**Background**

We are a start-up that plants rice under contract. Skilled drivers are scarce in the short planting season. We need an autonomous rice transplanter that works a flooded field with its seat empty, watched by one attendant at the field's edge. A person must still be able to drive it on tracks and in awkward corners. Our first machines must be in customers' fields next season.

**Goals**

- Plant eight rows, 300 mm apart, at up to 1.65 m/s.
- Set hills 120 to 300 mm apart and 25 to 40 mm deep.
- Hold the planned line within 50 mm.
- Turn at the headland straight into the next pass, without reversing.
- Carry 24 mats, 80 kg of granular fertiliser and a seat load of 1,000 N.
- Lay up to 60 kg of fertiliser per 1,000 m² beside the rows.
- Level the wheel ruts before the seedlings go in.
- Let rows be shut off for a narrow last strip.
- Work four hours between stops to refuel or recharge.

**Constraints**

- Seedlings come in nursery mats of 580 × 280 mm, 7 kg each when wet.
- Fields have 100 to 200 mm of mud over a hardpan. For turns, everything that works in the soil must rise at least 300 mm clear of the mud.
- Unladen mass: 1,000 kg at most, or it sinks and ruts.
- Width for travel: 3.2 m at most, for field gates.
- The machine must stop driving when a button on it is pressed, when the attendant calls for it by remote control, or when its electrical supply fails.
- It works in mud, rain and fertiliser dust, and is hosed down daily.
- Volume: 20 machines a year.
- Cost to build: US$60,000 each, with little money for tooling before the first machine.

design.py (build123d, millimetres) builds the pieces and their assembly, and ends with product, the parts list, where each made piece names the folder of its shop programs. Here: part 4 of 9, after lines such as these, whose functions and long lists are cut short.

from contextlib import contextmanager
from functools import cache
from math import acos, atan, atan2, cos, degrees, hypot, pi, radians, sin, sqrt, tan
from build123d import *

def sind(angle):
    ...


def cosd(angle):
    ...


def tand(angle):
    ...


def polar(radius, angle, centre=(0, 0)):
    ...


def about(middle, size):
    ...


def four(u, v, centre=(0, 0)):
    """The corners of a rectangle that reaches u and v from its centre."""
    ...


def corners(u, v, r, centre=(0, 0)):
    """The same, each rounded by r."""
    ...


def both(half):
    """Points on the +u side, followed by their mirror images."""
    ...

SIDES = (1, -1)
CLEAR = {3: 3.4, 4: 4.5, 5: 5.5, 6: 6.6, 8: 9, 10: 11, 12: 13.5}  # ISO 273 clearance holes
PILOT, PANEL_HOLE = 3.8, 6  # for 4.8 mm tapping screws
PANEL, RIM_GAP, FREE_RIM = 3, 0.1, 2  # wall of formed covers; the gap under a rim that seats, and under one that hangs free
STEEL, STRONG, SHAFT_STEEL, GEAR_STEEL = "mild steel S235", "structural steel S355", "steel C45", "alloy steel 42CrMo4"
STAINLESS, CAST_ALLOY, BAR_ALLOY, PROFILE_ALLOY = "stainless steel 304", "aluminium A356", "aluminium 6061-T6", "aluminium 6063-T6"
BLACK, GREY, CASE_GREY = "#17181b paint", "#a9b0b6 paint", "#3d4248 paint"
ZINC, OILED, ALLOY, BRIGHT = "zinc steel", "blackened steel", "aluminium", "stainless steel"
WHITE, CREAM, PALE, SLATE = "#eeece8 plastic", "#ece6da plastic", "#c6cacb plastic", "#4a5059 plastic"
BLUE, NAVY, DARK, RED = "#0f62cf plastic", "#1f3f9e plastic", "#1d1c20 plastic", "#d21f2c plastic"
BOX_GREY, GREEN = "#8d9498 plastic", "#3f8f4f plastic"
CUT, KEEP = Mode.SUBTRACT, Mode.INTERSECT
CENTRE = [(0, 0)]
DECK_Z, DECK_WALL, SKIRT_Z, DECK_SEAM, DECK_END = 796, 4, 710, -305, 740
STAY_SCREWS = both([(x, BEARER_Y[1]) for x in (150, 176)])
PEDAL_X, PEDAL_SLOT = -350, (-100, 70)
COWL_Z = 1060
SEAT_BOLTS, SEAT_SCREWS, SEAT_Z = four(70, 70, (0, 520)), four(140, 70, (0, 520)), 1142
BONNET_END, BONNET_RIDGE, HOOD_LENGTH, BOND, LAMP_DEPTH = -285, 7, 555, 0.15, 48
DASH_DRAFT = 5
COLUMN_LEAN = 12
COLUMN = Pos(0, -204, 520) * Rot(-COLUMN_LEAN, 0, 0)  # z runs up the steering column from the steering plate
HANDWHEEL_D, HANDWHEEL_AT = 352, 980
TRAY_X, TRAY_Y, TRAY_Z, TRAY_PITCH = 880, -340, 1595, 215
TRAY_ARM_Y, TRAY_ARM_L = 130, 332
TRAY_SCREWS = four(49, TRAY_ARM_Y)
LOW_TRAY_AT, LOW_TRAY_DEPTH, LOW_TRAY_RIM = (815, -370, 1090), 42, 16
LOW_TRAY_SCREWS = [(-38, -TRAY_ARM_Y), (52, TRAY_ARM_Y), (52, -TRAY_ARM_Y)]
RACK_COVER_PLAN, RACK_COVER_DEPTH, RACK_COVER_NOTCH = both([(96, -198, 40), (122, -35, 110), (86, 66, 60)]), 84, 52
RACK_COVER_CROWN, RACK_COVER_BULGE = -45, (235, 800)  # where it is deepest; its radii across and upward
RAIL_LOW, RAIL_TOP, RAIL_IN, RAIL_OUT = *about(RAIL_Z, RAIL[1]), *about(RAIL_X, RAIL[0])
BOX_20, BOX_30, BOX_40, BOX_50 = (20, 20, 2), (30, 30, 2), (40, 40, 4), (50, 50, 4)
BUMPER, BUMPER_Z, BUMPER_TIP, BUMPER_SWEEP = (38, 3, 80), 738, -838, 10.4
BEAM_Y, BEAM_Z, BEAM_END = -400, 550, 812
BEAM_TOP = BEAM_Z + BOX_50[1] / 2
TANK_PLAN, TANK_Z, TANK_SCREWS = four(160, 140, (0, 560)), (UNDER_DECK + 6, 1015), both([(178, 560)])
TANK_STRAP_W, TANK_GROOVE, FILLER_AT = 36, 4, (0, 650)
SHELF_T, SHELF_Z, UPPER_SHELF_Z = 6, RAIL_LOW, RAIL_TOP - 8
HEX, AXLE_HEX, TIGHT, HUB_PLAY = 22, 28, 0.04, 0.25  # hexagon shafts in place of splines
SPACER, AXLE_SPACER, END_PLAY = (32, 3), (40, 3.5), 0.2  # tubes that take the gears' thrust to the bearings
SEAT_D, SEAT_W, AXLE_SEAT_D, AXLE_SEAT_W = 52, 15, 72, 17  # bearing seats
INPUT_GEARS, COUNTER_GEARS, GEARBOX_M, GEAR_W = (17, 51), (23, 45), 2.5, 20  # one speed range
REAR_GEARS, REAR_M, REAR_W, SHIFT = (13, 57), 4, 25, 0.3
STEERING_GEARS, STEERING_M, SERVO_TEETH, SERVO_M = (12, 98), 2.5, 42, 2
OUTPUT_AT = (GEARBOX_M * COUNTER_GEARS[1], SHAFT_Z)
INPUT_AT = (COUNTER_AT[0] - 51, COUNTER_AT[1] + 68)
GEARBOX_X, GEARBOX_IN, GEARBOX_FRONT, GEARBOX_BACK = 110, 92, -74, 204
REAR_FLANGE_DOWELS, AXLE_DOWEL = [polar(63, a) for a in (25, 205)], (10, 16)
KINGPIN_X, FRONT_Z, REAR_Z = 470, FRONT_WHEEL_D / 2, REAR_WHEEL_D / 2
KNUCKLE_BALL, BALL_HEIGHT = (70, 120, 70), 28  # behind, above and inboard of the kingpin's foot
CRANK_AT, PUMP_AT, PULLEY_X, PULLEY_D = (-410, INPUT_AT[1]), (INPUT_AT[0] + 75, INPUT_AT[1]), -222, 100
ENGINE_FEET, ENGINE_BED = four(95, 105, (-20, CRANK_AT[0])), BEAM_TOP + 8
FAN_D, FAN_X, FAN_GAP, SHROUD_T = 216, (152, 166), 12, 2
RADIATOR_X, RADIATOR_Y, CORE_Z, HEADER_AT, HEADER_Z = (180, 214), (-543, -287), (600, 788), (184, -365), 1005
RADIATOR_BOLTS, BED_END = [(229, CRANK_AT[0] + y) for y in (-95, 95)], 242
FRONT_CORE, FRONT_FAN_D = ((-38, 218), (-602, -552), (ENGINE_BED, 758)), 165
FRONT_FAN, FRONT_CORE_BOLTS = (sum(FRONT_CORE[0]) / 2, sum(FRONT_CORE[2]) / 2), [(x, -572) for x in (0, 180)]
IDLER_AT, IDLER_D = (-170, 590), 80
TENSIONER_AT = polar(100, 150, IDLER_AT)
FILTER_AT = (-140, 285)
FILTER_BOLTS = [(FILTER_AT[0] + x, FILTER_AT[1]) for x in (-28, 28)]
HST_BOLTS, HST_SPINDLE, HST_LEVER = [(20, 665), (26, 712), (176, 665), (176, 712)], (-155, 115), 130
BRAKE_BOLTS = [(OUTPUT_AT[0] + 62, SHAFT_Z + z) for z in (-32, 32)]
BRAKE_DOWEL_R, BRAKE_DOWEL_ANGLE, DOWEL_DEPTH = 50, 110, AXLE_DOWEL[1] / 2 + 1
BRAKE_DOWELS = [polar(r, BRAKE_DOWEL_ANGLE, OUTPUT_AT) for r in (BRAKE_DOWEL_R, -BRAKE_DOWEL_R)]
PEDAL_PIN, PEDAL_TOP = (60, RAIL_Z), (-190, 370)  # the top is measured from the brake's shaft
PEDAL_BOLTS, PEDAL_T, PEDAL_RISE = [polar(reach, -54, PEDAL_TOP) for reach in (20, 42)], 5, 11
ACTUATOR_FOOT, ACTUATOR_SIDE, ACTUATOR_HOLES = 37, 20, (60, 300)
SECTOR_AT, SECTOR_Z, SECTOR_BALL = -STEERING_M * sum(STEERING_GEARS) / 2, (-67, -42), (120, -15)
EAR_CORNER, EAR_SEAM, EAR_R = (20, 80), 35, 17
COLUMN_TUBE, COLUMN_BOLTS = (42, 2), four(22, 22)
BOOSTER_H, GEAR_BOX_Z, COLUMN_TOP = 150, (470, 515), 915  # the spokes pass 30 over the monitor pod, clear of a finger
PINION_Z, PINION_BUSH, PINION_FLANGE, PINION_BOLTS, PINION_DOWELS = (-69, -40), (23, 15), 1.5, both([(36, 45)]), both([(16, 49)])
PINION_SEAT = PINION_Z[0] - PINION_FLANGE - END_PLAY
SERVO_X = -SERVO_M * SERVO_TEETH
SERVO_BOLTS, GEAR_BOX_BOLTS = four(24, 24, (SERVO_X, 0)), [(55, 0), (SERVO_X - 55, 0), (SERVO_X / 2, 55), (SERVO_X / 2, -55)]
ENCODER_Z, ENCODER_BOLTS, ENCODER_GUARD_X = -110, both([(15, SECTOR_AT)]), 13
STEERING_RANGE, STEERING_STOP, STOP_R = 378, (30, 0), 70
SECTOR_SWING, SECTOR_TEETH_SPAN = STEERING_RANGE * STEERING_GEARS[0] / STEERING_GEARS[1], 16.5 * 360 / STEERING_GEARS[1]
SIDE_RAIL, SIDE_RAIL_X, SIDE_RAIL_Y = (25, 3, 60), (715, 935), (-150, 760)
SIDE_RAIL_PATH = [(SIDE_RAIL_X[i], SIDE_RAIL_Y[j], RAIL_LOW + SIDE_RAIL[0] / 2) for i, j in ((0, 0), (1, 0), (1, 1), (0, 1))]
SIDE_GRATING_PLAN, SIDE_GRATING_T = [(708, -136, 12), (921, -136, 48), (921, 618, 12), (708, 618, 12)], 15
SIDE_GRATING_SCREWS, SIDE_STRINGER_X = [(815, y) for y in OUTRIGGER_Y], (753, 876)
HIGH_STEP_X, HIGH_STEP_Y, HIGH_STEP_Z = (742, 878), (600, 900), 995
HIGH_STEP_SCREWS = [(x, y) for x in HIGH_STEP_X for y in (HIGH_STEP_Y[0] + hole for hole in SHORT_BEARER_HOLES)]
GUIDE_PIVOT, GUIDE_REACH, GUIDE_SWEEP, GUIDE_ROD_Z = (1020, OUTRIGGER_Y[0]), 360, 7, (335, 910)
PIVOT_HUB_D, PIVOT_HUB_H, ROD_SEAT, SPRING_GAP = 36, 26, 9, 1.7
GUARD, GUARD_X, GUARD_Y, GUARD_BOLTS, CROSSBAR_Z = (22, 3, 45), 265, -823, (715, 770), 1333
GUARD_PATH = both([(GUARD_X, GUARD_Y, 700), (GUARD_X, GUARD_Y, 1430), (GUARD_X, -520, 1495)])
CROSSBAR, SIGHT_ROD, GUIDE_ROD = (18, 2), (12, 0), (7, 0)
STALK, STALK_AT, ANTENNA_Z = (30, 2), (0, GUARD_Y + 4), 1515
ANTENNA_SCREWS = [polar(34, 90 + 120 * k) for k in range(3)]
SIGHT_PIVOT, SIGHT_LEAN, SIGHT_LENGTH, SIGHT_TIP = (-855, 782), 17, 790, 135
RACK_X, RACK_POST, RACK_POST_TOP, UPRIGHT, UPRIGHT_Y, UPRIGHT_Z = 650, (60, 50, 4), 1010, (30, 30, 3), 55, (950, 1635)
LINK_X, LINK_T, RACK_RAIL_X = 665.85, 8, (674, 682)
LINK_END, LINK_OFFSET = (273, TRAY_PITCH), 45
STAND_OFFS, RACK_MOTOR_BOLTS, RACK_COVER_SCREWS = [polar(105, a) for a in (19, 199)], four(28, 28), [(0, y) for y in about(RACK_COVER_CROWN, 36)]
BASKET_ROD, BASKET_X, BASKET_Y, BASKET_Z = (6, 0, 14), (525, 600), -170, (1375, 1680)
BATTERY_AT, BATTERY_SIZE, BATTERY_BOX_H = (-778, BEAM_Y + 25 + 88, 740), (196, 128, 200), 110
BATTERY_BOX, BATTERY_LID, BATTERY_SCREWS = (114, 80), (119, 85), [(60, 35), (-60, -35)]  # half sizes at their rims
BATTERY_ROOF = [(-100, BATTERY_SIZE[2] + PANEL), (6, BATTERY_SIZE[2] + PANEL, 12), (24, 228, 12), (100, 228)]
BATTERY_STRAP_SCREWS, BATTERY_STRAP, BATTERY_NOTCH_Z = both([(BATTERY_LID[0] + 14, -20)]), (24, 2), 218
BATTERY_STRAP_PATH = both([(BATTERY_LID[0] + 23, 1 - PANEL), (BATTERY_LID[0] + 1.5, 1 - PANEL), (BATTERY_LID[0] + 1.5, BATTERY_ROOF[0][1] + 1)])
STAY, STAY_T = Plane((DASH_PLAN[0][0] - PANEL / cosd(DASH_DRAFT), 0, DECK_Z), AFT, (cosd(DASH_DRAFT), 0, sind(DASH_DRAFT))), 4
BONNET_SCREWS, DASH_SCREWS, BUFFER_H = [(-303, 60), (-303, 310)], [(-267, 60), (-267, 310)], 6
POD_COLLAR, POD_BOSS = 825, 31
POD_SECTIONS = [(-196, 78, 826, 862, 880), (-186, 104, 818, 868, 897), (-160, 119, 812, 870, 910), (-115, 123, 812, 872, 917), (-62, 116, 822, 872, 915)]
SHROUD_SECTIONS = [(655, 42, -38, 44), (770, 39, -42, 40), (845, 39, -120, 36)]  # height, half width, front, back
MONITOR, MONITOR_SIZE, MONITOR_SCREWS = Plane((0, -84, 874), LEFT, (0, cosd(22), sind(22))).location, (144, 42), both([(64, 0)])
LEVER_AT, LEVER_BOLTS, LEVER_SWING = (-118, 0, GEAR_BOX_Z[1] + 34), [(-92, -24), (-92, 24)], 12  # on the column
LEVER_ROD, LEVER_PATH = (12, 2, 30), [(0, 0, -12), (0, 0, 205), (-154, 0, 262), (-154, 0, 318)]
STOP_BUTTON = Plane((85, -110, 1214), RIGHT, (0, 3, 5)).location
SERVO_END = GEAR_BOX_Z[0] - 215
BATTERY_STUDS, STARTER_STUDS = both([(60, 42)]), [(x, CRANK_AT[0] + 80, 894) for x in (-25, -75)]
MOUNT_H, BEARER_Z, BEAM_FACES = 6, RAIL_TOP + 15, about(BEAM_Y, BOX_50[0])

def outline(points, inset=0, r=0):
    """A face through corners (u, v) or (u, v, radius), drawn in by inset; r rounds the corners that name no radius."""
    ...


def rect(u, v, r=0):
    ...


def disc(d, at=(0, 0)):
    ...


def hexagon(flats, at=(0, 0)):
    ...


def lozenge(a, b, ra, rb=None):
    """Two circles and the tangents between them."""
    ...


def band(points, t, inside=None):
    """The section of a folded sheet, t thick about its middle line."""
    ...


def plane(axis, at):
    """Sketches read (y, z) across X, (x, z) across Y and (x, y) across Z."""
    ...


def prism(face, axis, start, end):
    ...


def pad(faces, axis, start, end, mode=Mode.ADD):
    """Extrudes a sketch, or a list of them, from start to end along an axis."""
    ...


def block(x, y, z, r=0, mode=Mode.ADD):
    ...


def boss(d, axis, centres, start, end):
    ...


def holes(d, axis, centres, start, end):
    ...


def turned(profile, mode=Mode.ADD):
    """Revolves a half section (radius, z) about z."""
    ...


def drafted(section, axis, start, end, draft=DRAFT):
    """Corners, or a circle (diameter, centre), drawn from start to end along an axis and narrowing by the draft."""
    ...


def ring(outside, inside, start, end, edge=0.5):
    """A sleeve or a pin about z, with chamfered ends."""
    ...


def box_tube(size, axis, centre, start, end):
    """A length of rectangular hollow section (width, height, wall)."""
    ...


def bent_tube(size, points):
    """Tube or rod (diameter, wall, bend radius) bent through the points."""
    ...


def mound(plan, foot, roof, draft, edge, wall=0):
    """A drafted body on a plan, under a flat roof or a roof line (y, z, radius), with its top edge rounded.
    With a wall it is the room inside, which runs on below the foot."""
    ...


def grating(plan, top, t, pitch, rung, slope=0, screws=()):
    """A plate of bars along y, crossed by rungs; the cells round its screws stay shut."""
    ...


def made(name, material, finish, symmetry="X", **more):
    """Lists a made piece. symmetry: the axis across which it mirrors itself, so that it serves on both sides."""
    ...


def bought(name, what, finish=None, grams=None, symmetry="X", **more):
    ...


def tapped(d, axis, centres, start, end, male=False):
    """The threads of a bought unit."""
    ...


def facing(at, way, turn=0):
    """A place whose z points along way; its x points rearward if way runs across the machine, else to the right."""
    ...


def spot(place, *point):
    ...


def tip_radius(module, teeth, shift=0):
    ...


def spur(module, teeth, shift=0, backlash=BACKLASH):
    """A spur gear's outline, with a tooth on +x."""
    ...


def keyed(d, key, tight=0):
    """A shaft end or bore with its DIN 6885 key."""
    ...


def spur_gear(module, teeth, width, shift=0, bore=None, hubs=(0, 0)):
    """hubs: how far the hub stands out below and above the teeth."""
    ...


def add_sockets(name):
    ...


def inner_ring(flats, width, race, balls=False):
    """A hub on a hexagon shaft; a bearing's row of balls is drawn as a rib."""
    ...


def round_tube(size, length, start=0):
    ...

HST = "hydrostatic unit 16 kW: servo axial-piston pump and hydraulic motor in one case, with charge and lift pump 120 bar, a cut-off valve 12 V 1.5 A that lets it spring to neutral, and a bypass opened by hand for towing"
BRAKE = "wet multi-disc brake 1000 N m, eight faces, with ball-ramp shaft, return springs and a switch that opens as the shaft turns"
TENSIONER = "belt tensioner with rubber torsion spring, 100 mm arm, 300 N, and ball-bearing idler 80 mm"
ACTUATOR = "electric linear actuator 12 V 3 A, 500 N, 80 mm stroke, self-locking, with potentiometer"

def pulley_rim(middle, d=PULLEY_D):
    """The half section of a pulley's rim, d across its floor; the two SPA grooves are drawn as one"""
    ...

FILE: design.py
@bought("Radiator", "radiator for a 17 kW engine with a 3 kW oil cooler in its bottom tank, fan shroud, header pipe and cap, foot, hoses and coolant", BLACK, 6500)
def make_radiator():
    (inner, outer), (front, back), y, throat, wall = RADIATOR_X, RADIATOR_Y, CRANK_AT[0], FAN_D + 2 * FAN_GAP, FAN_X[0] + 8
    with BuildPart() as radiator:
        block((wall, outer), RADIATOR_Y, (ENGINE_BED, CORE_Z[1]))
        boss(throat + 2 * SHROUD_T, "X", [CRANK_AT], FAN_X[0] + 2, inner)
        pad(rect((front + SHROUD_T, back - SHROUD_T), (CORE_Z[0], CORE_Z[1] - SHROUD_T)), "X", wall + SHROUD_T, inner, CUT)  # shroud
        holes(throat, "X", [CRANK_AT], FAN_X[0], inner)
        pad([rect((front + 6, back - 6), about(z, 8)) for z in range(CORE_Z[0] + 10, CORE_Z[1], 14)], "X", outer - 4, outer, CUT)  # the core is drawn solid
        block((outer, BED_END), about(y, 220), (ENGINE_BED, ENGINE_BED + 6))
        holes(CLEAR[8], "Z", RADIATOR_BOLTS, 0, CORE_Z[0])
        block((inner, inner + 20), about(y, 172), (CORE_Z[1], CORE_Z[1] + 36))  # top tank
        boss(26, "Z", [HEADER_AT], CORE_Z[1] + 30, HEADER_Z)
        boss(30, "Z", [HEADER_AT], HEADER_Z, HEADER_Z + 14)  # cap
        boss(22, "X", [(HEADER_AT[1], HEADER_Z - 16)], 110, HEADER_AT[0])  # hoses
        bent_tube((20, 0, 15), [(wall + 1, front + 17, 596), (128, front + 17, 596), (128, front + 17, 760), (128, y - 30, 846), (110, y - 30, 846)])
    return radiator.part


@bought("Front radiator", "three-row radiator 256 x 175 x 50 with guarded electric fan 12 V 80 W, clamped hoses and coolant", BLACK, 3200,
        threads=tapped(8, "Z", FRONT_CORE_BOLTS, ENGINE_BED, ENGINE_BED + 15))
def make_front_radiator():
    (left, right), (front, back), (low, high) = FRONT_CORE
    with BuildPart() as radiator:
        block(*FRONT_CORE)
        pad([rect((left + 20, right - 40), about(z, 8)) for z in range(round(low) + 24, high - 8, 14)], "Y", back - 4, back, CUT)  # the core is drawn solid
        pad(disc(FRONT_FAN_D + 8, FRONT_FAN) - disc(FRONT_FAN_D + 2, FRONT_FAN), "Y", front - 24, front)
        pad([lozenge(FRONT_FAN, polar(FRONT_FAN_D / 2 - 21, 72 * k, FRONT_FAN), 8, 20) for k in range(5)], "Y", front - 18, front - 6)
        boss(66, "Y", [FRONT_FAN], front - 50, front)
        boss(22, "Y", [(sum(RADIATOR_X) / 2, z) for z in (low + 30, high - 30)], back, RADIATOR_Y[0])  # hoses
        holes(8, "Z", FRONT_CORE_BOLTS, low, low + 15)
        add_sockets("Front radiator")
    return radiator.part


def belt_line(extra):
    """The outline that lies so far outside the floors of the three pulleys."""
    wheels = [(CRANK_AT, PULLEY_D / 2 + extra), (IDLER_AT, IDLER_D / 2 + extra), (PUMP_AT, PULLEY_D / 2 + extra)]
    return [outline([at for at, _ in wheels]), *[lozenge(a, b, ra, rb) for (a, ra), (b, rb) in zip(wheels, wheels[1:] + wheels[:1])]]


@bought("Drive belt", "banded cogged V-belt 2 x XPA 1457, 18 kW at 3600 rpm", "black rubber", 360)
def make_drive_belt():
    with BuildPart() as belt:
        pad(belt_line(8), "X", *about(PULLEY_X, 23.7))
        pad(belt_line(0.1), "X", *about(PULLEY_X, 23.7), CUT)
    return belt.part


@bought("Tensioner", TENSIONER, CASE_GREY, 900, threads=tapped(10, "X", [TENSIONER_AT], -RAIL_OUT, 22 - RAIL_OUT))
def make_tensioner():
    """Presses on the belt's slack side; swung up, it frees 35 mm of belt. Its arm is drawn with its body, as it stands at work."""
    face = PULLEY_X - 17
    with BuildPart() as unit:
        boss(58, "X", [TENSIONER_AT], -RAIL_OUT, face - 6)
        pad(lozenge(TENSIONER_AT, IDLER_AT, 24, 16), "X", face - 6, face)
        boss(20, "X", [IDLER_AT], face, PULLEY_X + 16)
        holes(10, "X", [TENSIONER_AT], -RAIL_OUT, 22 - RAIL_OUT)
    return unit.part


@bought("Belt idler", TENSIONER, "steel", 450)
def make_belt_idler():
    with BuildPart() as wheel:
        turned([(10.1, -PULLEY_X - 16), *pulley_rim(-PULLEY_X, IDLER_D), (10.1, 16 - PULLEY_X)])
    return wheel.part


@bought("Oil filter", "spin-on suction filter 25 l/min, 10 micron, with head", "#e9e9e6 paint", 800, threads=tapped(6, "Z", FILTER_BOLTS, SHELF_Z - SHELF_T, SHELF_Z - 18))
def make_oil_filter():
    (x, y), top = FILTER_AT, SHELF_Z - SHELF_T
    with BuildPart() as unit:
        boss(76, "Z", [FILTER_AT], top - 130, top - 40)
        fillet(unit.edges().group_by(Axis.Z)[0], 10)
        block(about(x, 76), about(y, 50), (top - 40, top), 8)
        holes(6, "Z", FILTER_BOLTS, SHELF_Z - 18, top)
    return unit.part


@bought("HST", HST, "#6d7278 paint", 11000)
def make_hst():
    with BuildPart() as case:
        pad(rect((8, 188), (652, 724), 12), "X", -GEARBOX_X - 12, -GEARBOX_X)
        pad(rect((36, 166), (640, 755), 20), "X", -205, -GEARBOX_X)
        holes(20.2, "X", [INPUT_AT], -150, -GEARBOX_X)
        holes(20.2, "X", [PUMP_AT], -205, -175)
        holes(20.2, "Z", [HST_SPINDLE], 725, 755)
        holes(CLEAR[8], "X", HST_BOLTS, -130, 0)
        add_sockets("HST")
    return case.part


@bought("HST pump shaft", HST, "steel", 1200)
def make_hst_pump_shaft():
    with BuildPart() as shaft:
        turned([(0, 175.3), (10, 175.3), (10, -PULLEY_X - 16), *pulley_rim(-PULLEY_X), (0, 16 - PULLEY_X)])
    return shaft.part


@bought("HST motor shaft", HST, "steel", 200)
def make_hst_motor_shaft():
    with BuildPart() as shaft:
        boss(20, "Z", CENTRE, -149.7, -84)
        pad(keyed(18, 6), "Z", -84, -84 + GEAR_W)
    return shaft.part


@bought("HST spindle", HST, "steel", 150)
def make_hst_spindle():
    with BuildPart() as spindle:
        boss(20, "Z", [HST_SPINDLE], 725.3, 760)
        pad(hexagon(17, HST_SPINDLE), "Z", 760, 770)
    return spindle.part


@made("HST lever", STEEL, ZINC)
def make_hst_lever():
    with BuildPart() as lever:
        pad(lozenge((0, 0), (0, HST_LEVER + 10), 20, 15) - lozenge((0, HST_LEVER - 2), (0, HST_LEVER + 9), 5.15), "Z", 0, 10)
        pad(hexagon(17 - TIGHT), "Z", 0, 10, CUT)
    return lever.part


@bought("Brake", BRAKE, "#6d7278 paint", 4400)
def make_brake():
    with BuildPart() as case:
        boss(72, "X", [OUTPUT_AT], -130, -GEARBOX_X)
        boss(116, "X", [OUTPUT_AT], -200, -128)
        boss(44, "X", [OUTPUT_AT], -320, -200)
        for ear in BRAKE_BOLTS + BRAKE_DOWELS:
            pad(lozenge(OUTPUT_AT, ear, 25, 11), "X", -GEARBOX_X - 12, -GEARBOX_X)
        slot = lozenge(*[polar(end, BRAKE_DOWEL_ANGLE, BRAKE_DOWELS[1]) for end in (-1, 1)], AXLE_DOWEL[0] / 2)
        pad([disc(AXLE_DOWEL[0], BRAKE_DOWELS[0]), slot], "X", -GEARBOX_X - DOWEL_DEPTH, -GEARBOX_X, CUT)
        holes(40.2, "X", [OUTPUT_AT], -157, 0)
        holes(26.2, "X", [OUTPUT_AT], -320, -170)
        holes(CLEAR[8], "X", BRAKE_BOLTS, -125, 0)
        add_sockets("Brake")
    return case.part


@bought("Brake hub", BRAKE, "steel", 300)
def make_brake_hub():
    return inner_ring(HEX + HUB_PLAY, 46, 40)


@bought("Brake shaft", BRAKE, "steel", 700)
def make_brake_shaft():
    with BuildPart() as shaft:
        boss(26, "X", [OUTPUT_AT], PEDAL_X + 5, -170.3)
        pad(hexagon(HEX, OUTPUT_AT), "X", *about(PEDAL_X, 10))
    return shaft.part


@made("Pedal arm", STRONG, BLACK)
def make_pedal_arm():
    """The actuator's pin only pushes on its rear edge, so a foot can brake at any time."""
    pin = Vector(PEDAL_PIN) - Vector(OUTPUT_AT)
    with BuildPart() as arm:
        knee = tuple((pin * 1.4).rotate(Axis.Z, 90 - degrees(acos((18 + 5) / pin.length))))[:2]
        pad([disc(54), lozenge((0, 0), knee, 18), lozenge(knee, PEDAL_TOP, 17, 11)], "Z", 0, 10)
        pad([hexagon(HEX - TIGHT), rect((-260, -100), (PEDAL_TOP[1], 400))], "Z", 0, 10, CUT)
        holes(6, "Z", PEDAL_BOLTS, 0, 10)
    return arm.part


@made("Pedal pad", STRONG, BLACK)
def make_pedal_pad():
    """Folded over the arm's top."""
    y, z = PEDAL_TOP
    with BuildPart() as tread:
        pad(band([(z - 44, -PEDAL_T / 2), (z + PEDAL_RISE, -PEDAL_T / 2), (z + PEDAL_RISE, 70)], PEDAL_T), "X", y - 28, y + 36)
        holes(10, "Y", four(16, 12, (y + 4, 44)), z, z + 2 * PEDAL_RISE)
        holes(CLEAR[6], "Z", PEDAL_BOLTS, -PEDAL_T, 0)
    return tread.part


@bought("Actuator", ACTUATOR, ALLOY, 950)
def make_actuator():
    """z runs from the rod's pin, at mid stroke, toward the motor; the foot lies at -y."""
    with BuildPart() as case:
        boss(36, "Z", CENTRE, 75, 280)
        pad(lozenge((0, 0), (40, 0), 21), "Z", 190, 285)
        block((-12, 12), (-ACTUATOR_FOOT, -10), (80, 280))
        block((-28, 12), (-ACTUATOR_FOOT, 5 - ACTUATOR_FOOT), (48, 312))
        holes(20.2, "Z", CENTRE, 75, 220)
        holes(CLEAR[6], "Y", [(-ACTUATOR_SIDE, z) for z in ACTUATOR_HOLES], -50, 0)
        add_sockets("Actuator")
    return case.part


@bought("Actuator rod", ACTUATOR, BRIGHT, 200)
def make_actuator_rod():
    with BuildPart() as rod:
        boss(20, "Z", CENTRE, -12, 180)
        boss(10, "Y", CENTRE, 0, 32)
    return rod.part


def fuel_tank_form(wall=0):
    with BuildPart() as tank:
        pad(outline(TANK_PLAN, wall, 40), "Z", TANK_Z[0] + wall, TANK_Z[1] - wall)
        fillet(tank.edges().filter_by(Plane.XY), 16 - wall)
        groove = both([(TANK_STRAP_W / 2 + 0.2, -TANK_GROOVE), (TANK_STRAP_W / 2 + 2, 6)])
        pad(outline([(TANK_SCREWS[0][1] + y, TANK_Z[1] + z) for y, z in groove], -wall), "X", -200, 200, CUT)
    return tank.part


@made("Fuel tank", "HDPE", DARK)
def make_fuel_tank():
    with BuildPart() as tank:
        add(fuel_tank_form())
        add(fuel_tank_form(4), mode=CUT)
        holes(50, "Z", [FILLER_AT], TANK_Z[1] - 10, TANK_Z[1])
    return tank.part


@bought("Filler cap", "spin-weld filler neck with vented cap and pick-up, for a 50 mm hole", DARK, 90, material="HDPE")
def make_filler_cap():
    with BuildPart() as cap:
        turned([(0, -14), (25, -14), (25, 0), (32, 0), (32, 20), (28, 24), (0, 24)])
    return cap.part


@made("Tank strap", STEEL, ZINC)
def make_tank_strap():
    with BuildPart() as strap:
        pad(band(both([(190, TANK_Z[0] + 0.75), (160.8, TANK_Z[0] + 0.75), (160.8, TANK_Z[1] - TANK_GROOVE + 0.75)]), 1.5), "Y", *about(TANK_SCREWS[0][1], TANK_STRAP_W))
        holes(CLEAR[6], "Z", TANK_SCREWS, 0, TANK_Z[1])
    return strap.part


# ======== Steering, drawn along the column

BOOSTER = "hydraulic steering torque generator 80 N m, hexagon sockets"
SERVO = "servo gear motor 400 W 12 V, 1.27 N m at 3000 rpm with 30:1 planetary reducer, CAN drive and encoder"
ENCODER = "absolute rotary encoder, CANopen, IP67, 12 mm blind hollow shaft"
BALL_JOINT, SOCKET_LENGTH, ROD_FROM_BALL, ROD_THREAD = "track rod end, ball 27, stud M16, socket M16", 66, 42, 45


@made("Steering sector", GEAR_STEEL, "steel")
def make_steering_sector():
    """The final gear; its window meets the stop at full lock."""
    with BuildPart() as sector:
        add(sector_blank())
        gaps = disc(300) - spur(STEERING_M, STEERING_GEARS[1], -SHIFT)
        pad(gaps & outline([(0, 0), polar(400, -SECTOR_TEETH_SPAN), polar(400, SECTOR_TEETH_SPAN)]), "Z", *SECTOR_Z, CUT)
        holes(25, "Z", CENTRE, *SECTOR_Z)
    return sector.part


def sector_blank():
    (u, v), tip = EAR_CORNER, tip_radius(STEERING_M, STEERING_GEARS[1], -SHIFT)
    half = [(*polar(tip - 8, SECTOR_TEETH_SPAN), 0), (u, v + EAR_SEAM, 0), (u, v, 0), (SECTOR_BALL[1] - EAR_R, v, 0)]
    with BuildPart() as blank:
        pad(disc(2 * tip) & outline([(0, 0), polar(400, -SECTOR_TEETH_SPAN), polar(400, SECTOR_TEETH_SPAN)]), "Z", *SECTOR_Z)
        pad(outline([*half, *[(u, -v, r) for u, v, r in half[::-1]]]), "Z", *SECTOR_Z)
        with BuildSketch(Plane.XY.offset(SECTOR_Z[0])):
            SlotArc(Edge.make_three_point_arc(*[polar(STOP_R, k * SECTOR_SWING) for k in (-1, 0, 1)]), STEERING_STOP[0] + 0.4)
        extrude(amount=SECTOR_Z[1] - SECTOR_Z[0], mode=CUT)
    return blank.part


@made("Pitman ear", GEAR_STEEL, "steel")
def make_pitman_ear():
    """Welded into a corner of the sector from both faces, and hardened with it."""
    (reach, back), (u, v), half = SECTOR_BALL, EAR_CORNER, (SECTOR_Z[1] - SECTOR_Z[0]) / 2
    with BuildPart() as ear:
        pad(outline([(back - EAR_R, v), (u, v, 2), (u, v + EAR_SEAM), (back + 12, reach + EAR_R, 16), (back - EAR_R, reach + EAR_R, 16)]), "Z", -half, half)
        holes(16, "Z", [(back, reach)], -half, half)
    return ear.part


@made("Steering stop", STRONG, BLACK)
def make_steering_stop():
    return round_tube(STEERING_STOP, -8 - SECTOR_Z[0], SECTOR_Z[0])


@made("Sector shaft", GEAR_STEEL, "steel")
def make_sector_shaft():
    """The sector is pressed on beforehand, and the cones slide on; the bolt in its top draws them against the head, and so sets the bearings.
    It only turns the encoder: the steering force goes from the teeth straight to the ball studs."""
    seat, r, (head, top) = 12.5 + TIGHT / 4, 12.5 - TIGHT / 4, SECTOR_Z
    with BuildPart() as shaft:
        turned([(0, head - 20), (5.5, head - 20), (6, head - 19.5), (6, head - 5), (17, head - 5), (17, head), (seat, head), (seat, top), (r, top + 2), (r, 0.5), (r - 0.5, 1), (0, 1)])
        holes(10, "Z", CENTRE, -22, 1)
    return shaft.part


@made("Sector spacer", STEEL, "steel")
def make_sector_spacer():
    return round_tube(SPACER, -32 - SECTOR_Z[1])


@made("Steering pinion", GEAR_STEEL, "steel")
def make_steering_pinion():
    """Cut between its two journals; the flat on the upper one enters the booster's output."""
    foot = PINION_SEAT - PINION_BUSH[1]
    with BuildPart() as pinion:
        pad(spur(STEERING_M, STEERING_GEARS[0], SHIFT), "Z", *PINION_Z)
        ring(20, 0, foot, 30, 1)
        block((7, 12), (-12, 12), (5, 30), mode=CUT)
    return pinion.part


@bought("Pinion bush", "PTFE-lined bronze bush ISO 3547, 20 x 23, flanged", "bronze", 16, material="phosphor bronze")
def make_pinion_bush():
    seat, length = PINION_BUSH[0] / 2 + TIGHT / 2, PINION_BUSH[1]
    with BuildPart() as bush:
        turned([(10.5, -PINION_FLANGE), (15, -PINION_FLANGE), (15, 0), (seat, 0), (seat, length - 0.6), (seat - 0.4, length), (10.03, length), (10.03, 0.5 - PINION_FLANGE)])
    return bush.part


@made("Pinion bracket", BAR_ALLOY, ALLOY)
def make_pinion_bracket():
    """Reaches under the pinion, carries its bush and keeps it in."""
    top, foot = PINION_SEAT, PINION_SEAT - PINION_BUSH[1]
    with BuildPart() as bracket:
        pad(outline(both([(20, -20, 16), (48, 33), (48, 57, 6)])), "Z", foot, top)
        pad(outline(both([(48, 33), (48, 57, 6)])), "Z", top, -8)
        holes(PINION_BUSH[0], "Z", CENTRE, foot, top)
        holes(12, "Z", PINION_BOLTS, -36, -8)
        holes(6, "Z", PINION_DOWELS, -18, -8)
    return bracket.part


@bought("Booster", BOOSTER, CASE_GREY, 4200, threads=tapped(8, "Z", four(23, 23), 0, 16) + tapped(6, "Z", COLUMN_BOLTS, BOOSTER_H, BOOSTER_H - 14))
def make_booster():
    with BuildPart() as case:
        turned([(15.1, 0), (42, 0), (42, 40), (38, 44), (38, 100), (42, 104), (42, BOOSTER_H), (15.1, BOOSTER_H)])
        block((30, 55), (-28, 28), (105, 140), 4)
        holes(8, "Z", four(23, 23), 0, 16)
        holes(6, "Z", COLUMN_BOLTS, BOOSTER_H - 14, BOOSTER_H)
    return case.part


@bought("Booster rotor", BOOSTER, "steel", 700)
def make_booster_rotor():
    with BuildPart() as rotor:
        boss(30, "Z", CENTRE, 0, BOOSTER_H)
        holes(20, "Z", CENTRE, 0, 5)
        pad(disc(20 - TIGHT / 2) - rect((7, 12), (-12, 12)), "Z", 5, 30, CUT)
        pad(hexagon(HEX - TIGHT), "Z", BOOSTER_H - 30, BOOSTER_H, CUT)
    return rotor.part


@made("Column flange", STEEL, BLACK)
def make_column_flange():
    with BuildPart() as flange:
        pad(disc(84) - disc(34), "Z", 0, 5)
        holes(CLEAR[6], "Z", COLUMN_BOLTS, 0, 5)
    return flange.part


@made("Lower column", STEEL, BLACK)
def make_lower_column():
    return round_tube(COLUMN_TUBE, GEAR_BOX_Z[0] - BOOSTER_H - 10, BOOSTER_H + 5)


@made("Upper column", STEEL, BLACK)
def make_upper_column():
    with BuildPart() as tube:
        pad(disc(COLUMN_TUBE[0]) - disc(COLUMN_TUBE[0] - 2 * COLUMN_TUBE[1]), "Z", GEAR_BOX_Z[1] + 4, COLUMN_TOP)
        holes(PILOT, "X", [(0, POD_COLLAR)], -30, 30)
    return tube.part


@made("Column bush", "acetal (POM)", DARK)
def make_column_bush():
    with BuildPart() as bush:
        turned([(15.1, 20), (18.4, 20), (19.03, 19), (19.03, 0), (22, 0), (22, -3.7), (15.6, -3.7), (15.1, -3.2)])
    return bush.part


@made("Steering shaft", SHAFT_STEEL, ZINC)
def make_steering_shaft():
    with BuildPart() as shaft:
        pad(hexagon(HEX), "Z", BOOSTER_H - 30, COLUMN_TOP + 40)
        holes(8, "Z", CENTRE, COLUMN_TOP + 18, COLUMN_TOP + 40)
    return shaft.part


def servo_box_outline(radius):
    return lozenge((SERVO_X, 0), (0, 0), radius)


@made("Servo gear box", BAR_ALLOY, ALLOY)
def make_servo_gear_box():
    """Holds the 1:1 pair; the servo is turned back by hand in place of a dog clutch"""
    low, high = GEAR_BOX_Z
    with BuildPart() as case:
        pad(servo_box_outline(62), "Z", low, high)
        pad(servo_box_outline(48), "Z", low + 18, high, CUT)
        holes(SEAT_D, "Z", CENTRE, low + 3, high)
        holes(40, "Z", [(0, 0), (SERVO_X, 0)], low, high)
        holes(6, "Z", COLUMN_BOLTS, low, high)
        holes(6, "Z", GEAR_BOX_BOLTS, high - 17, high)
        holes(CLEAR[6], "Z", SERVO_BOLTS, low, high)
    return case.part


@made("Servo box lid", STEEL, BLACK)
def make_servo_box_lid():
    with BuildPart() as lid:
        pad(servo_box_outline(62) - disc(34), "Z", GEAR_BOX_Z[1], GEAR_BOX_Z[1] + 4)
        holes(CLEAR[6], "Z", GEAR_BOX_BOLTS, 0, 600)
        holes(6, "Z", LEVER_BOLTS, 0, 600)
    return lid.part


@made("Column gear", GEAR_STEEL, "steel")
def make_column_gear():
    return spur_gear(SERVO_M, SERVO_TEETH, 15)


@made("Servo gear", GEAR_STEEL, "steel")
def make_servo_gear():
    """Slides on to its key with retaining compound, so that no press loads the reducer's bearings."""
    return spur_gear(SERVO_M, SERVO_TEETH, 15, bore=keyed(18, 6, -TIGHT))


@bought("Steering servo", SERVO, BLACK, 2900, threads=tapped(6, "Z", SERVO_BOLTS, GEAR_BOX_Z[0], GEAR_BOX_Z[0] - 15))
def make_steering_servo():
    top = GEAR_BOX_Z[0]
    with BuildPart() as case:
        pad(outline(four(32, 32, (SERVO_X, 0)), r=6), "Z", top - 85, top)
        pad(outline(four(30, 30, (SERVO_X, 0)), r=10), "Z", SERVO_END, top - 85)
        holes(22.2, "Z", [(SERVO_X, 0)], top - 40, top)
        holes(6, "Z", SERVO_BOLTS, top - 15, top)
        add_sockets("Steering servo")
    return case.part


@bought("Servo shaft", SERVO, "steel", 300)
def make_servo_shaft():
    with BuildPart() as shaft:
        boss(22, "Z", CENTRE, -64.7, 0)
        pad(keyed(18, 6), "Z", 0, 15)
    return shaft.part


@bought("Steering wheel", "three-spoke steering wheel 350 mm, polyurethane on steel, hexagon hub", "#2b2c30 plastic", 1400)
def make_steering_wheel():
    with BuildPart() as wheel:
        turned([(*p, 11) for p in four(13, 13, (HANDWHEEL_D / 2 - 13, HANDWHEEL_AT))])
        turned([(0, COLUMN_TOP - 18), (15, COLUMN_TOP - 18), (15, COLUMN_TOP + 4), (30, COLUMN_TOP + 4), (44, COLUMN_TOP + 60, 10), (14, COLUMN_TOP + 60), (14, COLUMN_TOP + 46), (0, COLUMN_TOP + 46)])
        spoke = prism(outline([(22, COLUMN_TOP + 18), (162, HANDWHEEL_AT - 8), (162, HANDWHEEL_AT + 6), (22, COLUMN_TOP + 40)]), "Y", -12, 12)
        add([Rot(0, 0, angle) * spoke for angle in (-20, 90, 200)])
        pad(Rot(0, 0, 180 / STEERING_GEARS[0]) * hexagon(HEX + HUB_PLAY), "Z", 0, COLUMN_TOP + 40, CUT)
        holes(CLEAR[8], "Z", CENTRE, 0, HANDWHEEL_AT)
    return wheel.part


@bought("Steering encoder", ENCODER, ALLOY, 220, threads=tapped(4, "Z", ENCODER_BOLTS, ENCODER_Z, ENCODER_Z + 10))
def make_steering_encoder():
    with BuildPart() as case:
        boss(50, "Z", [(0, SECTOR_AT)], ENCODER_Z, SECTOR_Z[0] - 6)
        holes(30.2, "Z", [(0, SECTOR_AT)], SECTOR_Z[0] - 22, SECTOR_Z[0])
        holes(4, "Z", ENCODER_BOLTS, ENCODER_Z, ENCODER_Z + 10)
        add_sockets("Steering encoder")
    return case.part


@bought("Encoder rotor", ENCODER, "steel", 30)
def make_encoder_rotor():
    return round_tube((30, 9.01), 15)


@made("Encoder guard", STEEL, ZINC)
def make_encoder_guard():
    """Screwed to the rack beam's front; it carries the encoder and keeps the mud off it."""
    tail, y = spot(COLUMN, 0, SECTOR_AT + 40, ENCODER_Z - 1.5)[1:], BEAM_Y - 26.5
    with BuildPart() as guard:
        pad(band([(y, BEAM_Z + 18), (y, tail[1] + (tail[0] - y) * tand(COLUMN_LEAN)), tail], 3), "X", -23, 23)
        holes(PANEL_HOLE, "Y", both([(ENCODER_GUARD_X, BEAM_Z)]), -500, BEAM_Y)
        holes(24, "Y", [(0, 482)], -500, BEAM_Y)  # for the plug
        add([COLUMN * prism(disc(CLEAR[4], bolt), "Z", ENCODER_Z - 5, ENCODER_Z + 1) for bolt in ENCODER_BOLTS], mode=CUT)
    return guard.part


@bought("Ball stud", BALL_JOINT, ZINC, 150, threads=tapped(16, "Z", CENTRE, -BALL_HEIGHT, -BALL_HEIGHT - 18, True))
def make_ball_stud():
    with BuildPart() as stud:
        Sphere(13.5)
        boss(17, "Z", CENTRE, -21, 0)
        pad(hexagon(24), "Z", -BALL_HEIGHT, -21)
        boss(16, "Z", CENTRE, -BALL_HEIGHT - 18, -BALL_HEIGHT)
    return stud.part


@bought("Ball socket", BALL_JOINT, ZINC, 210, threads=tapped(16, "X", CENTRE, SOCKET_LENGTH, 26))
def make_ball_socket():
    with BuildPart() as socket:
        turned([(0, -6), (18, -6), (18, 12), (13, 17), (0, 17)])
        boss(22, "X", CENTRE, 15, SOCKET_LENGTH)
        Sphere(13.56, mode=CUT)
        holes(16, "X", CENTRE, 26, SOCKET_LENGTH)
    return socket.part


def tie_rod_ends(side):
    return Vector(spot(COLUMN, side * SECTOR_BALL[0], SECTOR_AT + SECTOR_BALL[1], SECTOR_Z[0] - BALL_HEIGHT)), Vector(side * (KINGPIN_X - KNUCKLE_BALL[2]), KNUCKLE_BALL[0], FRONT_Z + KNUCKLE_BALL[1])


def tie_rod_length():
    inner, outer = tie_rod_ends(1)
    return round((outer - inner).length) - 2 * ROD_FROM_BALL


@made("Tie rod", STRONG, ZINC, threads=tapped(16, "X", CENTRE, 0, ROD_THREAD, True) + tapped(16, "X", CENTRE, tie_rod_length(), tie_rod_length() - ROD_THREAD, True))
def make_tie_rod():
    with BuildPart() as rod:
        boss(16, "X", CENTRE, 0, tie_rod_length())
    return rod.part


# ======== Side steps, guides and front guard

@made("Side rail", STEEL, GREY, "Z")
def make_side_rail():
    with BuildPart() as rail:
        bent_tube(SIDE_RAIL, SIDE_RAIL_PATH)
    return rail.part


@made("Side grating", "PP", NAVY, "Z")
def make_side_grating():
    with BuildPart() as plate:
        grating(SIDE_GRATING_PLAN, RAIL_LOW + SIDE_GRATING_T, SIDE_GRATING_T, 40, 62, 0, SIDE_GRATING_SCREWS)
    return plate.part


@made("High grating", "PP", NAVY)
def make_high_grating():
    with BuildPart() as plate:
        plan = [(*p, 12) for p in four(122, 150, (sum(HIGH_STEP_X) / 2, sum(HIGH_STEP_Y) / 2))]
        grating(plan, HIGH_STEP_Z + SIDE_GRATING_T, SIDE_GRATING_T, 33, 72.5, 0, HIGH_STEP_SCREWS)
    return plate.part


@made("Pivot hub", STEEL, ZINC)
def make_pivot_hub():
    with BuildPart() as hub:
        ring(PIVOT_HUB_D, 10.2, 0, PIVOT_HUB_H, 0.8)
        holes(12, "X", [(0, PIVOT_HUB_H / 2)], ROD_SEAT, PIVOT_HUB_D)
    return hub.part


@bought("Disc spring", "disc spring washer DIN 2093, 28 x 10.2 x 1.5, 2.2 high when free", OILED, 6)
def make_disc_spring():
    """Drawn as fitted: it presses with 2.6 kN, and the hub then slips at 10 N m."""
    with BuildPart() as spring:
        turned([(14, 0), (14, 1.5), (5.1, SPRING_GAP), (5.1, SPRING_GAP - 1.5)])
    return spring.part


@made("Guide arm", STEEL, "#e9e9e6 paint")
def make_guide_arm():
    with BuildPart() as arm:
        boss(12, "Z", CENTRE, ROD_SEAT, GUIDE_REACH + 12)
        holes(GUIDE_ROD[0] + 0.2, "Y", [(0, GUIDE_REACH)], -6, 6)
    return arm.part


@made("Guide rod", "PVC", "#d8c832 plastic")
def make_guide_rod():
    return round_tube(GUIDE_ROD, GUIDE_ROD_Z[1] - GUIDE_ROD_Z[0], GUIDE_ROD_Z[0])


@made("Guard lug", STEEL, GREY)
def make_guard_lug():
    x = GUARD_X - GUARD[0] / 2 - 8
    with BuildPart() as lug:
        centre = (BUMPER_TIP + x * tand(BUMPER_SWEEP), BUMPER_Z)
        pad(rect((GUARD_Y - 14, centre[0] - 5), (700, 785), 5) - disc(BUMPER[0] / cosd(BUMPER_SWEEP), centre), "X", x, x + 8)
        holes(6, "X", [(GUARD_Y, z) for z in GUARD_BOLTS], 0, GUARD_X)
    return lug.part


@made("Front guard", STEEL, BLACK)
def make_front_guard():
    with BuildPart() as guard:
        bent_tube(GUARD, GUARD_PATH)
        holes(CLEAR[6], "X", [(GUARD_Y, z) for z in GUARD_BOLTS], -300, 300)
    return guard.part


@made("Guard crossbar", STEEL, BLACK)
def make_guard_crossbar():
    return round_tube(CROSSBAR, 2 * GUARD_X + 36, -GUARD_X - 18)

@made("Antenna stalk", STEEL, BLACK)
def make_antenna_stalk():
    return round_tube(STALK, ANTENNA_Z - 3 - CROSSBAR_Z + 12, CROSSBAR_Z - 12)


@made("Antenna plate", STEEL, BLACK)
def make_antenna_plate():
    with BuildPart() as plate:
        pad(disc(90) - disc(24), "Z", -3, 0)
        holes(CLEAR[5], "Z", ANTENNA_SCREWS, -3, 0)
    return plate.part


@bought("Antenna", "multi-band GNSS survey antenna 188 mm, 5 V 50 mA by its coaxial cable", WHITE, 550, threads=tapped(5, "Z", ANTENNA_SCREWS, 0, 15))
def make_antenna():
    with BuildPart() as dome:
        turned([(0, 0), (60, 0), (94, 16), (94, 18), (92, 18), (92, 21), (94, 21), (94, 26, 3), (84, 34, 10), (66, 64, 24), (0, 70)])
        holes(5, "Z", ANTENNA_SCREWS, 0, 15)
        add_sockets("Antenna")
    return dome.part


@made("Sight lug", STEEL, GREY)
def make_sight_lug():
    with BuildPart() as lug:
        foot = BUMPER_Z + BUMPER[0] / 2
        pad(outline([(-875, foot, 10), (-824, foot, 2), (-836, 802, 10), (-875, 802, 16)]) - disc(10, SIGHT_PIVOT), "X", PIVOT_HUB_H / 2, PIVOT_HUB_H / 2 + 10)
    return lug.part


@made("Sight rod", STEEL, BLACK)
def make_sight_rod():
    return round_tube(SIGHT_ROD, SIGHT_LENGTH - SIGHT_TIP + 30 - ROD_SEAT, ROD_SEAT)


@made("Sight tip", "PA12", RED)
def make_sight_tip():
    with BuildPart() as tip:
        turned([(6.1, 0), (11, 0), (11, SIGHT_TIP, 6), (0, SIGHT_TIP), (0, 30), (6.1, 30)])
    return tip.part


# ======== Seedling racks: a motor swings the three trays into one long rail

@made("Rack post", STRONG, BLACK)
def make_rack_post():
    with BuildPart() as post:
        box_tube(RACK_POST, "Z", (RACK_X + RACK_POST[0] / 2, BEAM_Y), BEAM_TOP, RACK_POST_TOP)
    return post.part


@made("Rack head", STRONG, BLACK)
def make_rack_head():
    front, rear = about(LOW_TRAY_AT[1], 2 * TRAY_ARM_Y + 30)
    with BuildPart() as head:
        top = LOW_TRAY_AT[2]
        pad(outline([(front, top), (front, top - 30), (BEAM_Y - 35, 940), (TRAY_Y + 75, 940), (rear, top - 30), (rear, top)], r=8), "X", RACK_X - 6, RACK_X)
        pad(rect(about(TRAY_Y + 2, 60), (970, top - 35), 12), "X", 0, RACK_X, CUT)
    return head.part


@made("Rack upright", STRONG, BLACK)
def make_rack_upright():
    with BuildPart() as upright:
        box_tube(UPRIGHT, "Z", (0, 0), *UPRIGHT_Z)
    return upright.part


@made("Rack motor plate", STRONG, BLACK)
def make_rack_motor_plate():
    with BuildPart() as plate:
        pad(outline([(-118, -52), (72, -52), (118, 18), (118, 52), (-72, 52), (-118, -18)], r=14) - disc(30), "X", RACK_X - 6, RACK_X)
        holes(CLEAR[6], "X", RACK_MOTOR_BOLTS, 0, RACK_X)
    return plate.part


@made("Rack spacer", STEEL, BLACK)
def make_rack_spacer():
    with BuildPart() as post:
        ring(24, 10, 0, RACK_RAIL_X[0] - RACK_X)
    return post.part


@made("Middle rail", STRONG, "#3a4048 paint")
def make_middle_rail():
    half = [(LINK_END[0] + 18, LINK_OFFSET - 17), (LINK_END[0] + 18, LINK_OFFSET + 17), (85, 52), (0, 24), (-150, 8)]
    with BuildPart() as rail:
        pad(outline([*half, *[(-y, -z) for y, z in half[:4]], (150, -24)], r=12), "X", *RACK_RAIL_X)
        holes(8, "X", [(s * LINK_END[0], s * LINK_OFFSET) for s in SIDES], *RACK_RAIL_X)
        holes(CLEAR[10], "X", STAND_OFFS, *RACK_RAIL_X)
    return rail.part


@made("Moving rail", STRONG, "#3a4048 paint")
def make_moving_rail():
    """As it lies under the top tray; turned over, it carries the bottom one."""
    with BuildPart() as rail:
        pad(outline(both([(14, -LINK_OFFSET - 16), (45, -22), (150, -22), (LINK_END[0] + 17, -14), (LINK_END[0] + 17, 14), (150, 22)]), r=10), "X", *RACK_RAIL_X)
        holes(8, "X", [(LINK_END[0], 0), (0, -LINK_OFFSET)], *RACK_RAIL_X)
    return rail.part


def rack_link(ends, hub):
    with BuildPart() as link:
        pad([lozenge((0, 0), end, hub, 14) for end in ends if any(end)], "X", LINK_X, LINK_X + LINK_T)
        holes(10.2, "X", ends, 0, 700)
        if all(map(any, ends)):
            pad(hexagon(HEX + 0.1), "X", 0, 700, CUT)
    return link.part


@made("Long rack link", STRONG, "#59626e paint")
def make_long_rack_link():
    return rack_link([LINK_END, (-LINK_END[0], -LINK_END[1])], 21)


@made("Short rack link", STRONG, "#59626e paint")
def make_short_rack_link():
    return rack_link([LINK_END, (0, 0)], 14)


@bought("Shoulder screw", "shoulder screw ISO 7379, 10 x 8, M8", OILED, 20, threads=tapped(8, "Z", CENTRE, 0, -8, True))
def make_shoulder_screw():
    with BuildPart() as screw:
        turned([(0, -8), (4, -8), (4, 0), (5, 0), (5, 8.3), (8, 8.3), (8, 15.3), (0, 15.3)])
        pad(hexagon(5), "Z", 11, 16, CUT)
    return screw.part


@made("Tray arm", STEEL, "#3a4048 paint", "Y")
def make_tray_arm():
    """Drilled for a rail tray and for a lower tray."""
    start = RACK_RAIL_X[1]
    with BuildPart() as arm:
        box_tube(BOX_20, "X", (0, -10), start, start + TRAY_ARM_L)
        for middle, screws in ((TRAY_X, TRAY_SCREWS), (start + LOW_TRAY_AT[0] - RACK_X, LOW_TRAY_SCREWS)):
            holes(PILOT, "Z", [(middle + x, 0) for x, _ in screws[:2]], -10, 0)
    return arm.part


GEAR_MOTOR = "worm gear motor 12 V 5 A, 60 N m at 4 rpm, self-locking, with limit switches and a potentiometer on its output"


@bought("Rack motor", GEAR_MOTOR, BLACK, 1500, threads=tapped(6, "Z", RACK_MOTOR_BOLTS, 0, 14) + tapped(5, "Z", RACK_COVER_SCREWS, RACK_COVER_DEPTH - PANEL, RACK_COVER_DEPTH - PANEL - 15))
def make_rack_motor():
    back = RACK_COVER_DEPTH - PANEL
    with BuildPart() as case:
        block((-38, 38), (-75, 38), (0, 59), 8)
        boss(54, "Z", [(0, RACK_COVER_CROWN)], 59, back - 5)  # cap of the limit switches
        boss(14, "Z", RACK_COVER_SCREWS, 59, back)
        boss(52, "Y", [(0, 29)], -175, -50)
        holes(26.2, "Z", CENTRE, 0, 40)
        holes(6, "Z", RACK_MOTOR_BOLTS, 0, 14)
        holes(5, "Z", RACK_COVER_SCREWS, back - 15, back)
        add_sockets("Rack motor")
    return case.part


@bought("Rack motor shaft", GEAR_MOTOR, "steel", 250)
def make_rack_motor_shaft():
    shoulder = RACK_X - 6 - LINK_X
    with BuildPart() as shaft:
        boss(26, "Z", CENTRE, shoulder, 39.7)
        pad(hexagon(HEX), "Z", shoulder - LINK_T, shoulder)
    return shaft.part


@bought("Radio link", "radio repeater for the remote control, with its own cell, stub aerial and M10 stem", "#e6b4dc plastic", 200, threads=tapped(10, "Z", CENTRE, 0, -16, True))
def make_radio_link():
    """A tapered case with a lipped cap and two cheeks, on a thin stem; the aerial has a waisted foot and a round tip."""
    middle = (10, 0)
    with BuildPart() as unit:
        add(drafted(corners(32, 27, 9, middle), "Z", 66, 36, 9))
        fillet(unit.edges().group_by(Axis.Z)[0], 3.5)
        add(mound(corners(34, 29, 10, middle), 66, 74, 6, 4))
        for x in about(middle[0], 54):
            add(mound(corners(5, 21, 4.5, (x, 0)), 70, 81, 6, 2.5))
        turned([(0, -16), (5, -16), (5, 0), (6.5, 0), (6.5, 28), (11, 36), (0, 36)])
        pad(hexagon(16), "Z", 0, 5)
        turned([(0, 74), (11, 74), (7.5, 86, 6), (7.5, 98), (4.5, 101), (4.5, 107), (7, 111, 4), (4.2, 186), (5.5, 189), (5.5, 199, 4.5), (0, 199)])
    return unit.part


def basket_path(side):
    (x, _), (low, high), foot = BASKET_X, BASKET_Z, RACK_X - 6 - UPRIGHT[0]
    front, rear = about(TRAY_Y, 2 * UPRIGHT_Y)
    return [(side * p[0], *p[1:]) for p in ((foot, front, low), (x, front, low), (x, front, high - 110), (x, BASKET_Y, high), (x, BASKET_Y, low), (x, rear, low), (foot, rear, low))]


def basket(side):
    with BuildPart() as frame:
        bent_tube(BASKET_ROD, basket_path(side))
    return frame.part


@made("Left basket", STEEL, "#d9dcde paint")
def make_left_basket():
    return basket(1)


@made("Right basket", STEEL, "#d9dcde paint")
def make_right_basket():
    return basket(-1)


def basket_rung_path():
    inner, outer = BASKET_X[0] + BASKET_ROD[0] / 2, BASKET_X[1]
    return [(x, BASKET_Y, z) for x, z in ((inner, 0), (outer, 0), (outer, 85), (inner, 85))]


@made("Basket rung", STEEL, "#d9dcde paint", "Y")
def make_basket_rung():
    with BuildPart() as rung:
        bent_tube(BASKET_ROD, basket_rung_path())
    return rung.part


# ======== Battery box, stays and controls

@made("Battery tray", STRONG, BLACK)
def make_battery_tray():
    front, reach = BEAM_FACES[1] - BATTERY_AT[1] + 1.5, BATTERY_STRAP_SCREWS[0][0] + 10
    with BuildPart() as tray:
        pad(band([(front, 16), (front, -PANEL - 1.5), (66, -PANEL - 1.5)], 3, 3), "X", -reach, reach)
        holes(5, "Z", BATTERY_SCREWS + BATTERY_STRAP_SCREWS, -10, 0)
    return tray.part


def battery_box_form(wall=0):
    return Rot(0, 180, 0) * mound(corners(*BATTERY_BOX, 22), -BATTERY_BOX_H, PANEL, 4, 7, wall)


@made("Battery box", "ASA", BOX_GREY)
def make_battery_box():
    with BuildPart() as box:
        add(battery_box_form())
        add(battery_box_form(PANEL), mode=CUT)
        holes(PANEL_HOLE, "Z", BATTERY_SCREWS, -PANEL, 0)
    return box.part


def battery_cover_form(wall=0):
    """A band that laps the box, and a hood that steps up over the terminals."""
    lap = mound(corners(*BATTERY_LID, 28), BATTERY_BOX_H - 10, BATTERY_BOX_H + 11, 4, 6, wall)
    return lap + mound(corners(*[half - 9 for half in BATTERY_LID], 20), BATTERY_BOX_H, BATTERY_ROOF, 3, 9, wall)


def battery_notches():
    """For the cables"""
    return [rect(about(x, 34), (y + 10, 100)) for x, y in BATTERY_STUDS]


@made("Battery cover", "ASA", BOX_GREY)
def make_battery_cover():
    with BuildPart() as cover:
        add(battery_cover_form())
        add(battery_cover_form(PANEL), mode=CUT)
        pad(battery_notches(), "Z", 0, BATTERY_NOTCH_Z, CUT)
    return cover.part


@made("Battery strap", STEEL, BLACK)
def make_battery_strap():
    (width, t), y = BATTERY_STRAP, BATTERY_STRAP_SCREWS[0][1]
    with BuildPart() as strap:
        pad(band(BATTERY_STRAP_PATH, t), "Y", *about(y, width))
        holes(PANEL_HOLE, "Z", BATTERY_STRAP_SCREWS, -PANEL, 0)
    return strap.part


def stay_place(side, point, lift=0):
    """A screw's place on the leaning side of a bonnet stay."""
    at, out = STAY.from_local_coords((*point, lift)), STAY.z_dir
    return facing((side * at.X, at.Y, at.Z), (side * out.X, 0, out.Z))


def stay_holes(d, points, sides=SIDES):
    add([stay_place(s, p) * prism(disc(d), "Z", -STAY_T - 1, 15) for s in sides for p in points], mode=CUT)


@made("Bonnet stay", "aluminium 5052-H32", ALLOY, "Y")
def make_bonnet_stay():
    knee, top = (STAY.from_local_coords((0, v, -STAY_T / 2)) for v in ((STAY_T / 2) * (1 + sind(DASH_DRAFT)) / cosd(DASH_DRAFT), 325))
    with BuildPart() as stay:
        pad(band([(136, knee.Z), (knee.X, knee.Z), (top.X, top.Z)], STAY_T), "Y", *about(BONNET_END, 60))
        holes(PANEL_HOLE, "Z", STAY_SCREWS + [(x, 2 * BONNET_END - y) for x, y in STAY_SCREWS], DECK_Z, DECK_Z + STAY_T)  # for either side
        stay_holes(4, BONNET_SCREWS + DASH_SCREWS, [1])
    return stay.part


@bought("Bonnet buffer", "rubber washer 5 x 16 x 6", "black rubber", 1.3)
def make_bonnet_buffer():
    return round_tube((16, 5.5), BUFFER_H)


@made("Seat bracket", STRONG, BLACK)
def make_seat_bracket():
    with BuildPart() as bracket:
        pad(band(both([(165, SEAT_Z - 2), (105, SEAT_Z - 2), (105, COWL_Z + 2)]), 4), "Y", 430, 610)
        holes(CLEAR[8], "Z", SEAT_BOLTS + SEAT_SCREWS, COWL_Z, SEAT_Z)
    return bracket.part


def pod_form(wall=0):
    """An arched head on a shroud round the column, with a recess under its visor."""
    sections = []
    for k, (y, half, floor, shoulder, crown) in enumerate(POD_SECTIONS):
        slope = degrees(atan2(crown - shoulder, 0.62 * half))
        arch = 0.62 * half / sind(slope)
        ridge = crown + arch * (1 / cosd(slope) - 1)
        face = outline(both([(half - 14, floor, 16), (half, ridge - half * tand(slope), 14), (0, ridge, arch)]), wall * (1 + 0.6 * (k < 2)))
        sections.append(plane("Y", y + wall * ((k == 0) - (k == len(POD_SECTIONS) - 1))) * face.outer_wire())
    shroud = [Pos(0, 0, z - wall) * outline(both([(half, front + 1.5 * wall), (half, back)]), wall, 24).outer_wire() for z, half, front, back in SHROUD_SECTIONS]
    recess = MONITOR * prism(outline(four(*[size / 2 + 2 for size in MONITOR_SIZE]), -wall, 8), "Z", -3 * wall, 60)
    return Solid.make_loft(sections) + Solid.make_loft(shroud, ruled=True) - recess


@made("Monitor pod", "PA12", SLATE)
def make_monitor_pod():
    """Drawn along the column."""
    low, high = about(POD_COLLAR, 36)
    with BuildPart() as pod:
        add(pod_form())
        add(pod_form(PANEL), mode=CUT)
        add(COLUMN.inverse() * STOP_BUTTON * prism(disc(600), "Z", -100, FREE_RIM), mode=CUT)
        pad(rect((-36, 36), (834, 854), 4), "Y", -200, POD_SECTIONS[0][0] + 1.5, CUT)
        pad([disc(COLUMN_TUBE[0] + 8), rect((-37, 37), (-9, 9))], "Z", low, high)
        holes(COLUMN_TUBE[0] + 0.3, "Z", CENTRE, low, COLUMN_TOP)
        holes(PANEL_HOLE, "X", [(0, POD_COLLAR)], -POD_BOSS, POD_BOSS)
        for s in SIDES:
            holes(12, "X", [(0, POD_COLLAR)], s * POD_BOSS, s * 50)
        add([MONITOR * prism(face, "Z", -12, 0) for face in (rect((-55, 55), (-17, 17), 4), *[disc(PILOT, at) for at in MONITOR_SCREWS])], mode=CUT)
    return pod.part


@bought("Monitor", "sealed instrument panel 12 V 0.2 A, with hour meter, voltmeter and warning lamps", DARK, 140)
def make_monitor():
    with BuildPart() as unit:
        block(*[about(0, size) for size in MONITOR_SIZE], (0, 5), 6)
        block((-54, 54), (-16, 16), (-16, 0), 4)
        block((-28, 28), (-13, 13), (3.5, 5), 2, CUT)  # display
        boss(10, "Z", four(43, 8), 5, 6.5)  # lamps
        holes(PANEL_HOLE, "Z", MONITOR_SCREWS, 0, 5)
        add_sockets("Monitor")
    return unit.part


LEVER_UNIT = "single-axis lever base with friction brake, 5 k potentiometer and a lead for the grip's switches"


@bought("Lever base", LEVER_UNIT, DARK, 250)
def make_lever_base():
    """The lever meets the flanks of its gate at full speed forward and back."""
    root = polar(LEVER_ROD[0] / 2, -LEVER_SWING)
    gate = [root, polar(60, 90 - LEVER_SWING, root)]
    with BuildPart() as case:
        pad(rect((-34, 34), (-30, 34), 6), "X", -14, 14)
        block((14, 38), (-34, 34), (-30, -20))
        holes(36.2, "X", CENTRE, -10.2, 10.2)
        pad(outline(both(gate)), "X", -7, 7, CUT)
        holes(CLEAR[6], "Z", [(x - LEVER_AT[0], y) for x, y in LEVER_BOLTS], -30, 0)
        add_sockets("Lever base")
    return case.part


@bought("Lever drum", LEVER_UNIT, "steel", 100)
def make_lever_drum():
    with BuildPart() as drum:
        boss(36, "X", CENTRE, -10, 10)
        holes(LEVER_ROD[0] + 0.08, "Z", CENTRE, LEVER_PATH[0][2], 20)
    return drum.part


@made("Speed lever", STRONG, BLACK)
def make_speed_lever():
    with BuildPart() as lever:
        bent_tube(LEVER_ROD, LEVER_PATH)
    return lever.part
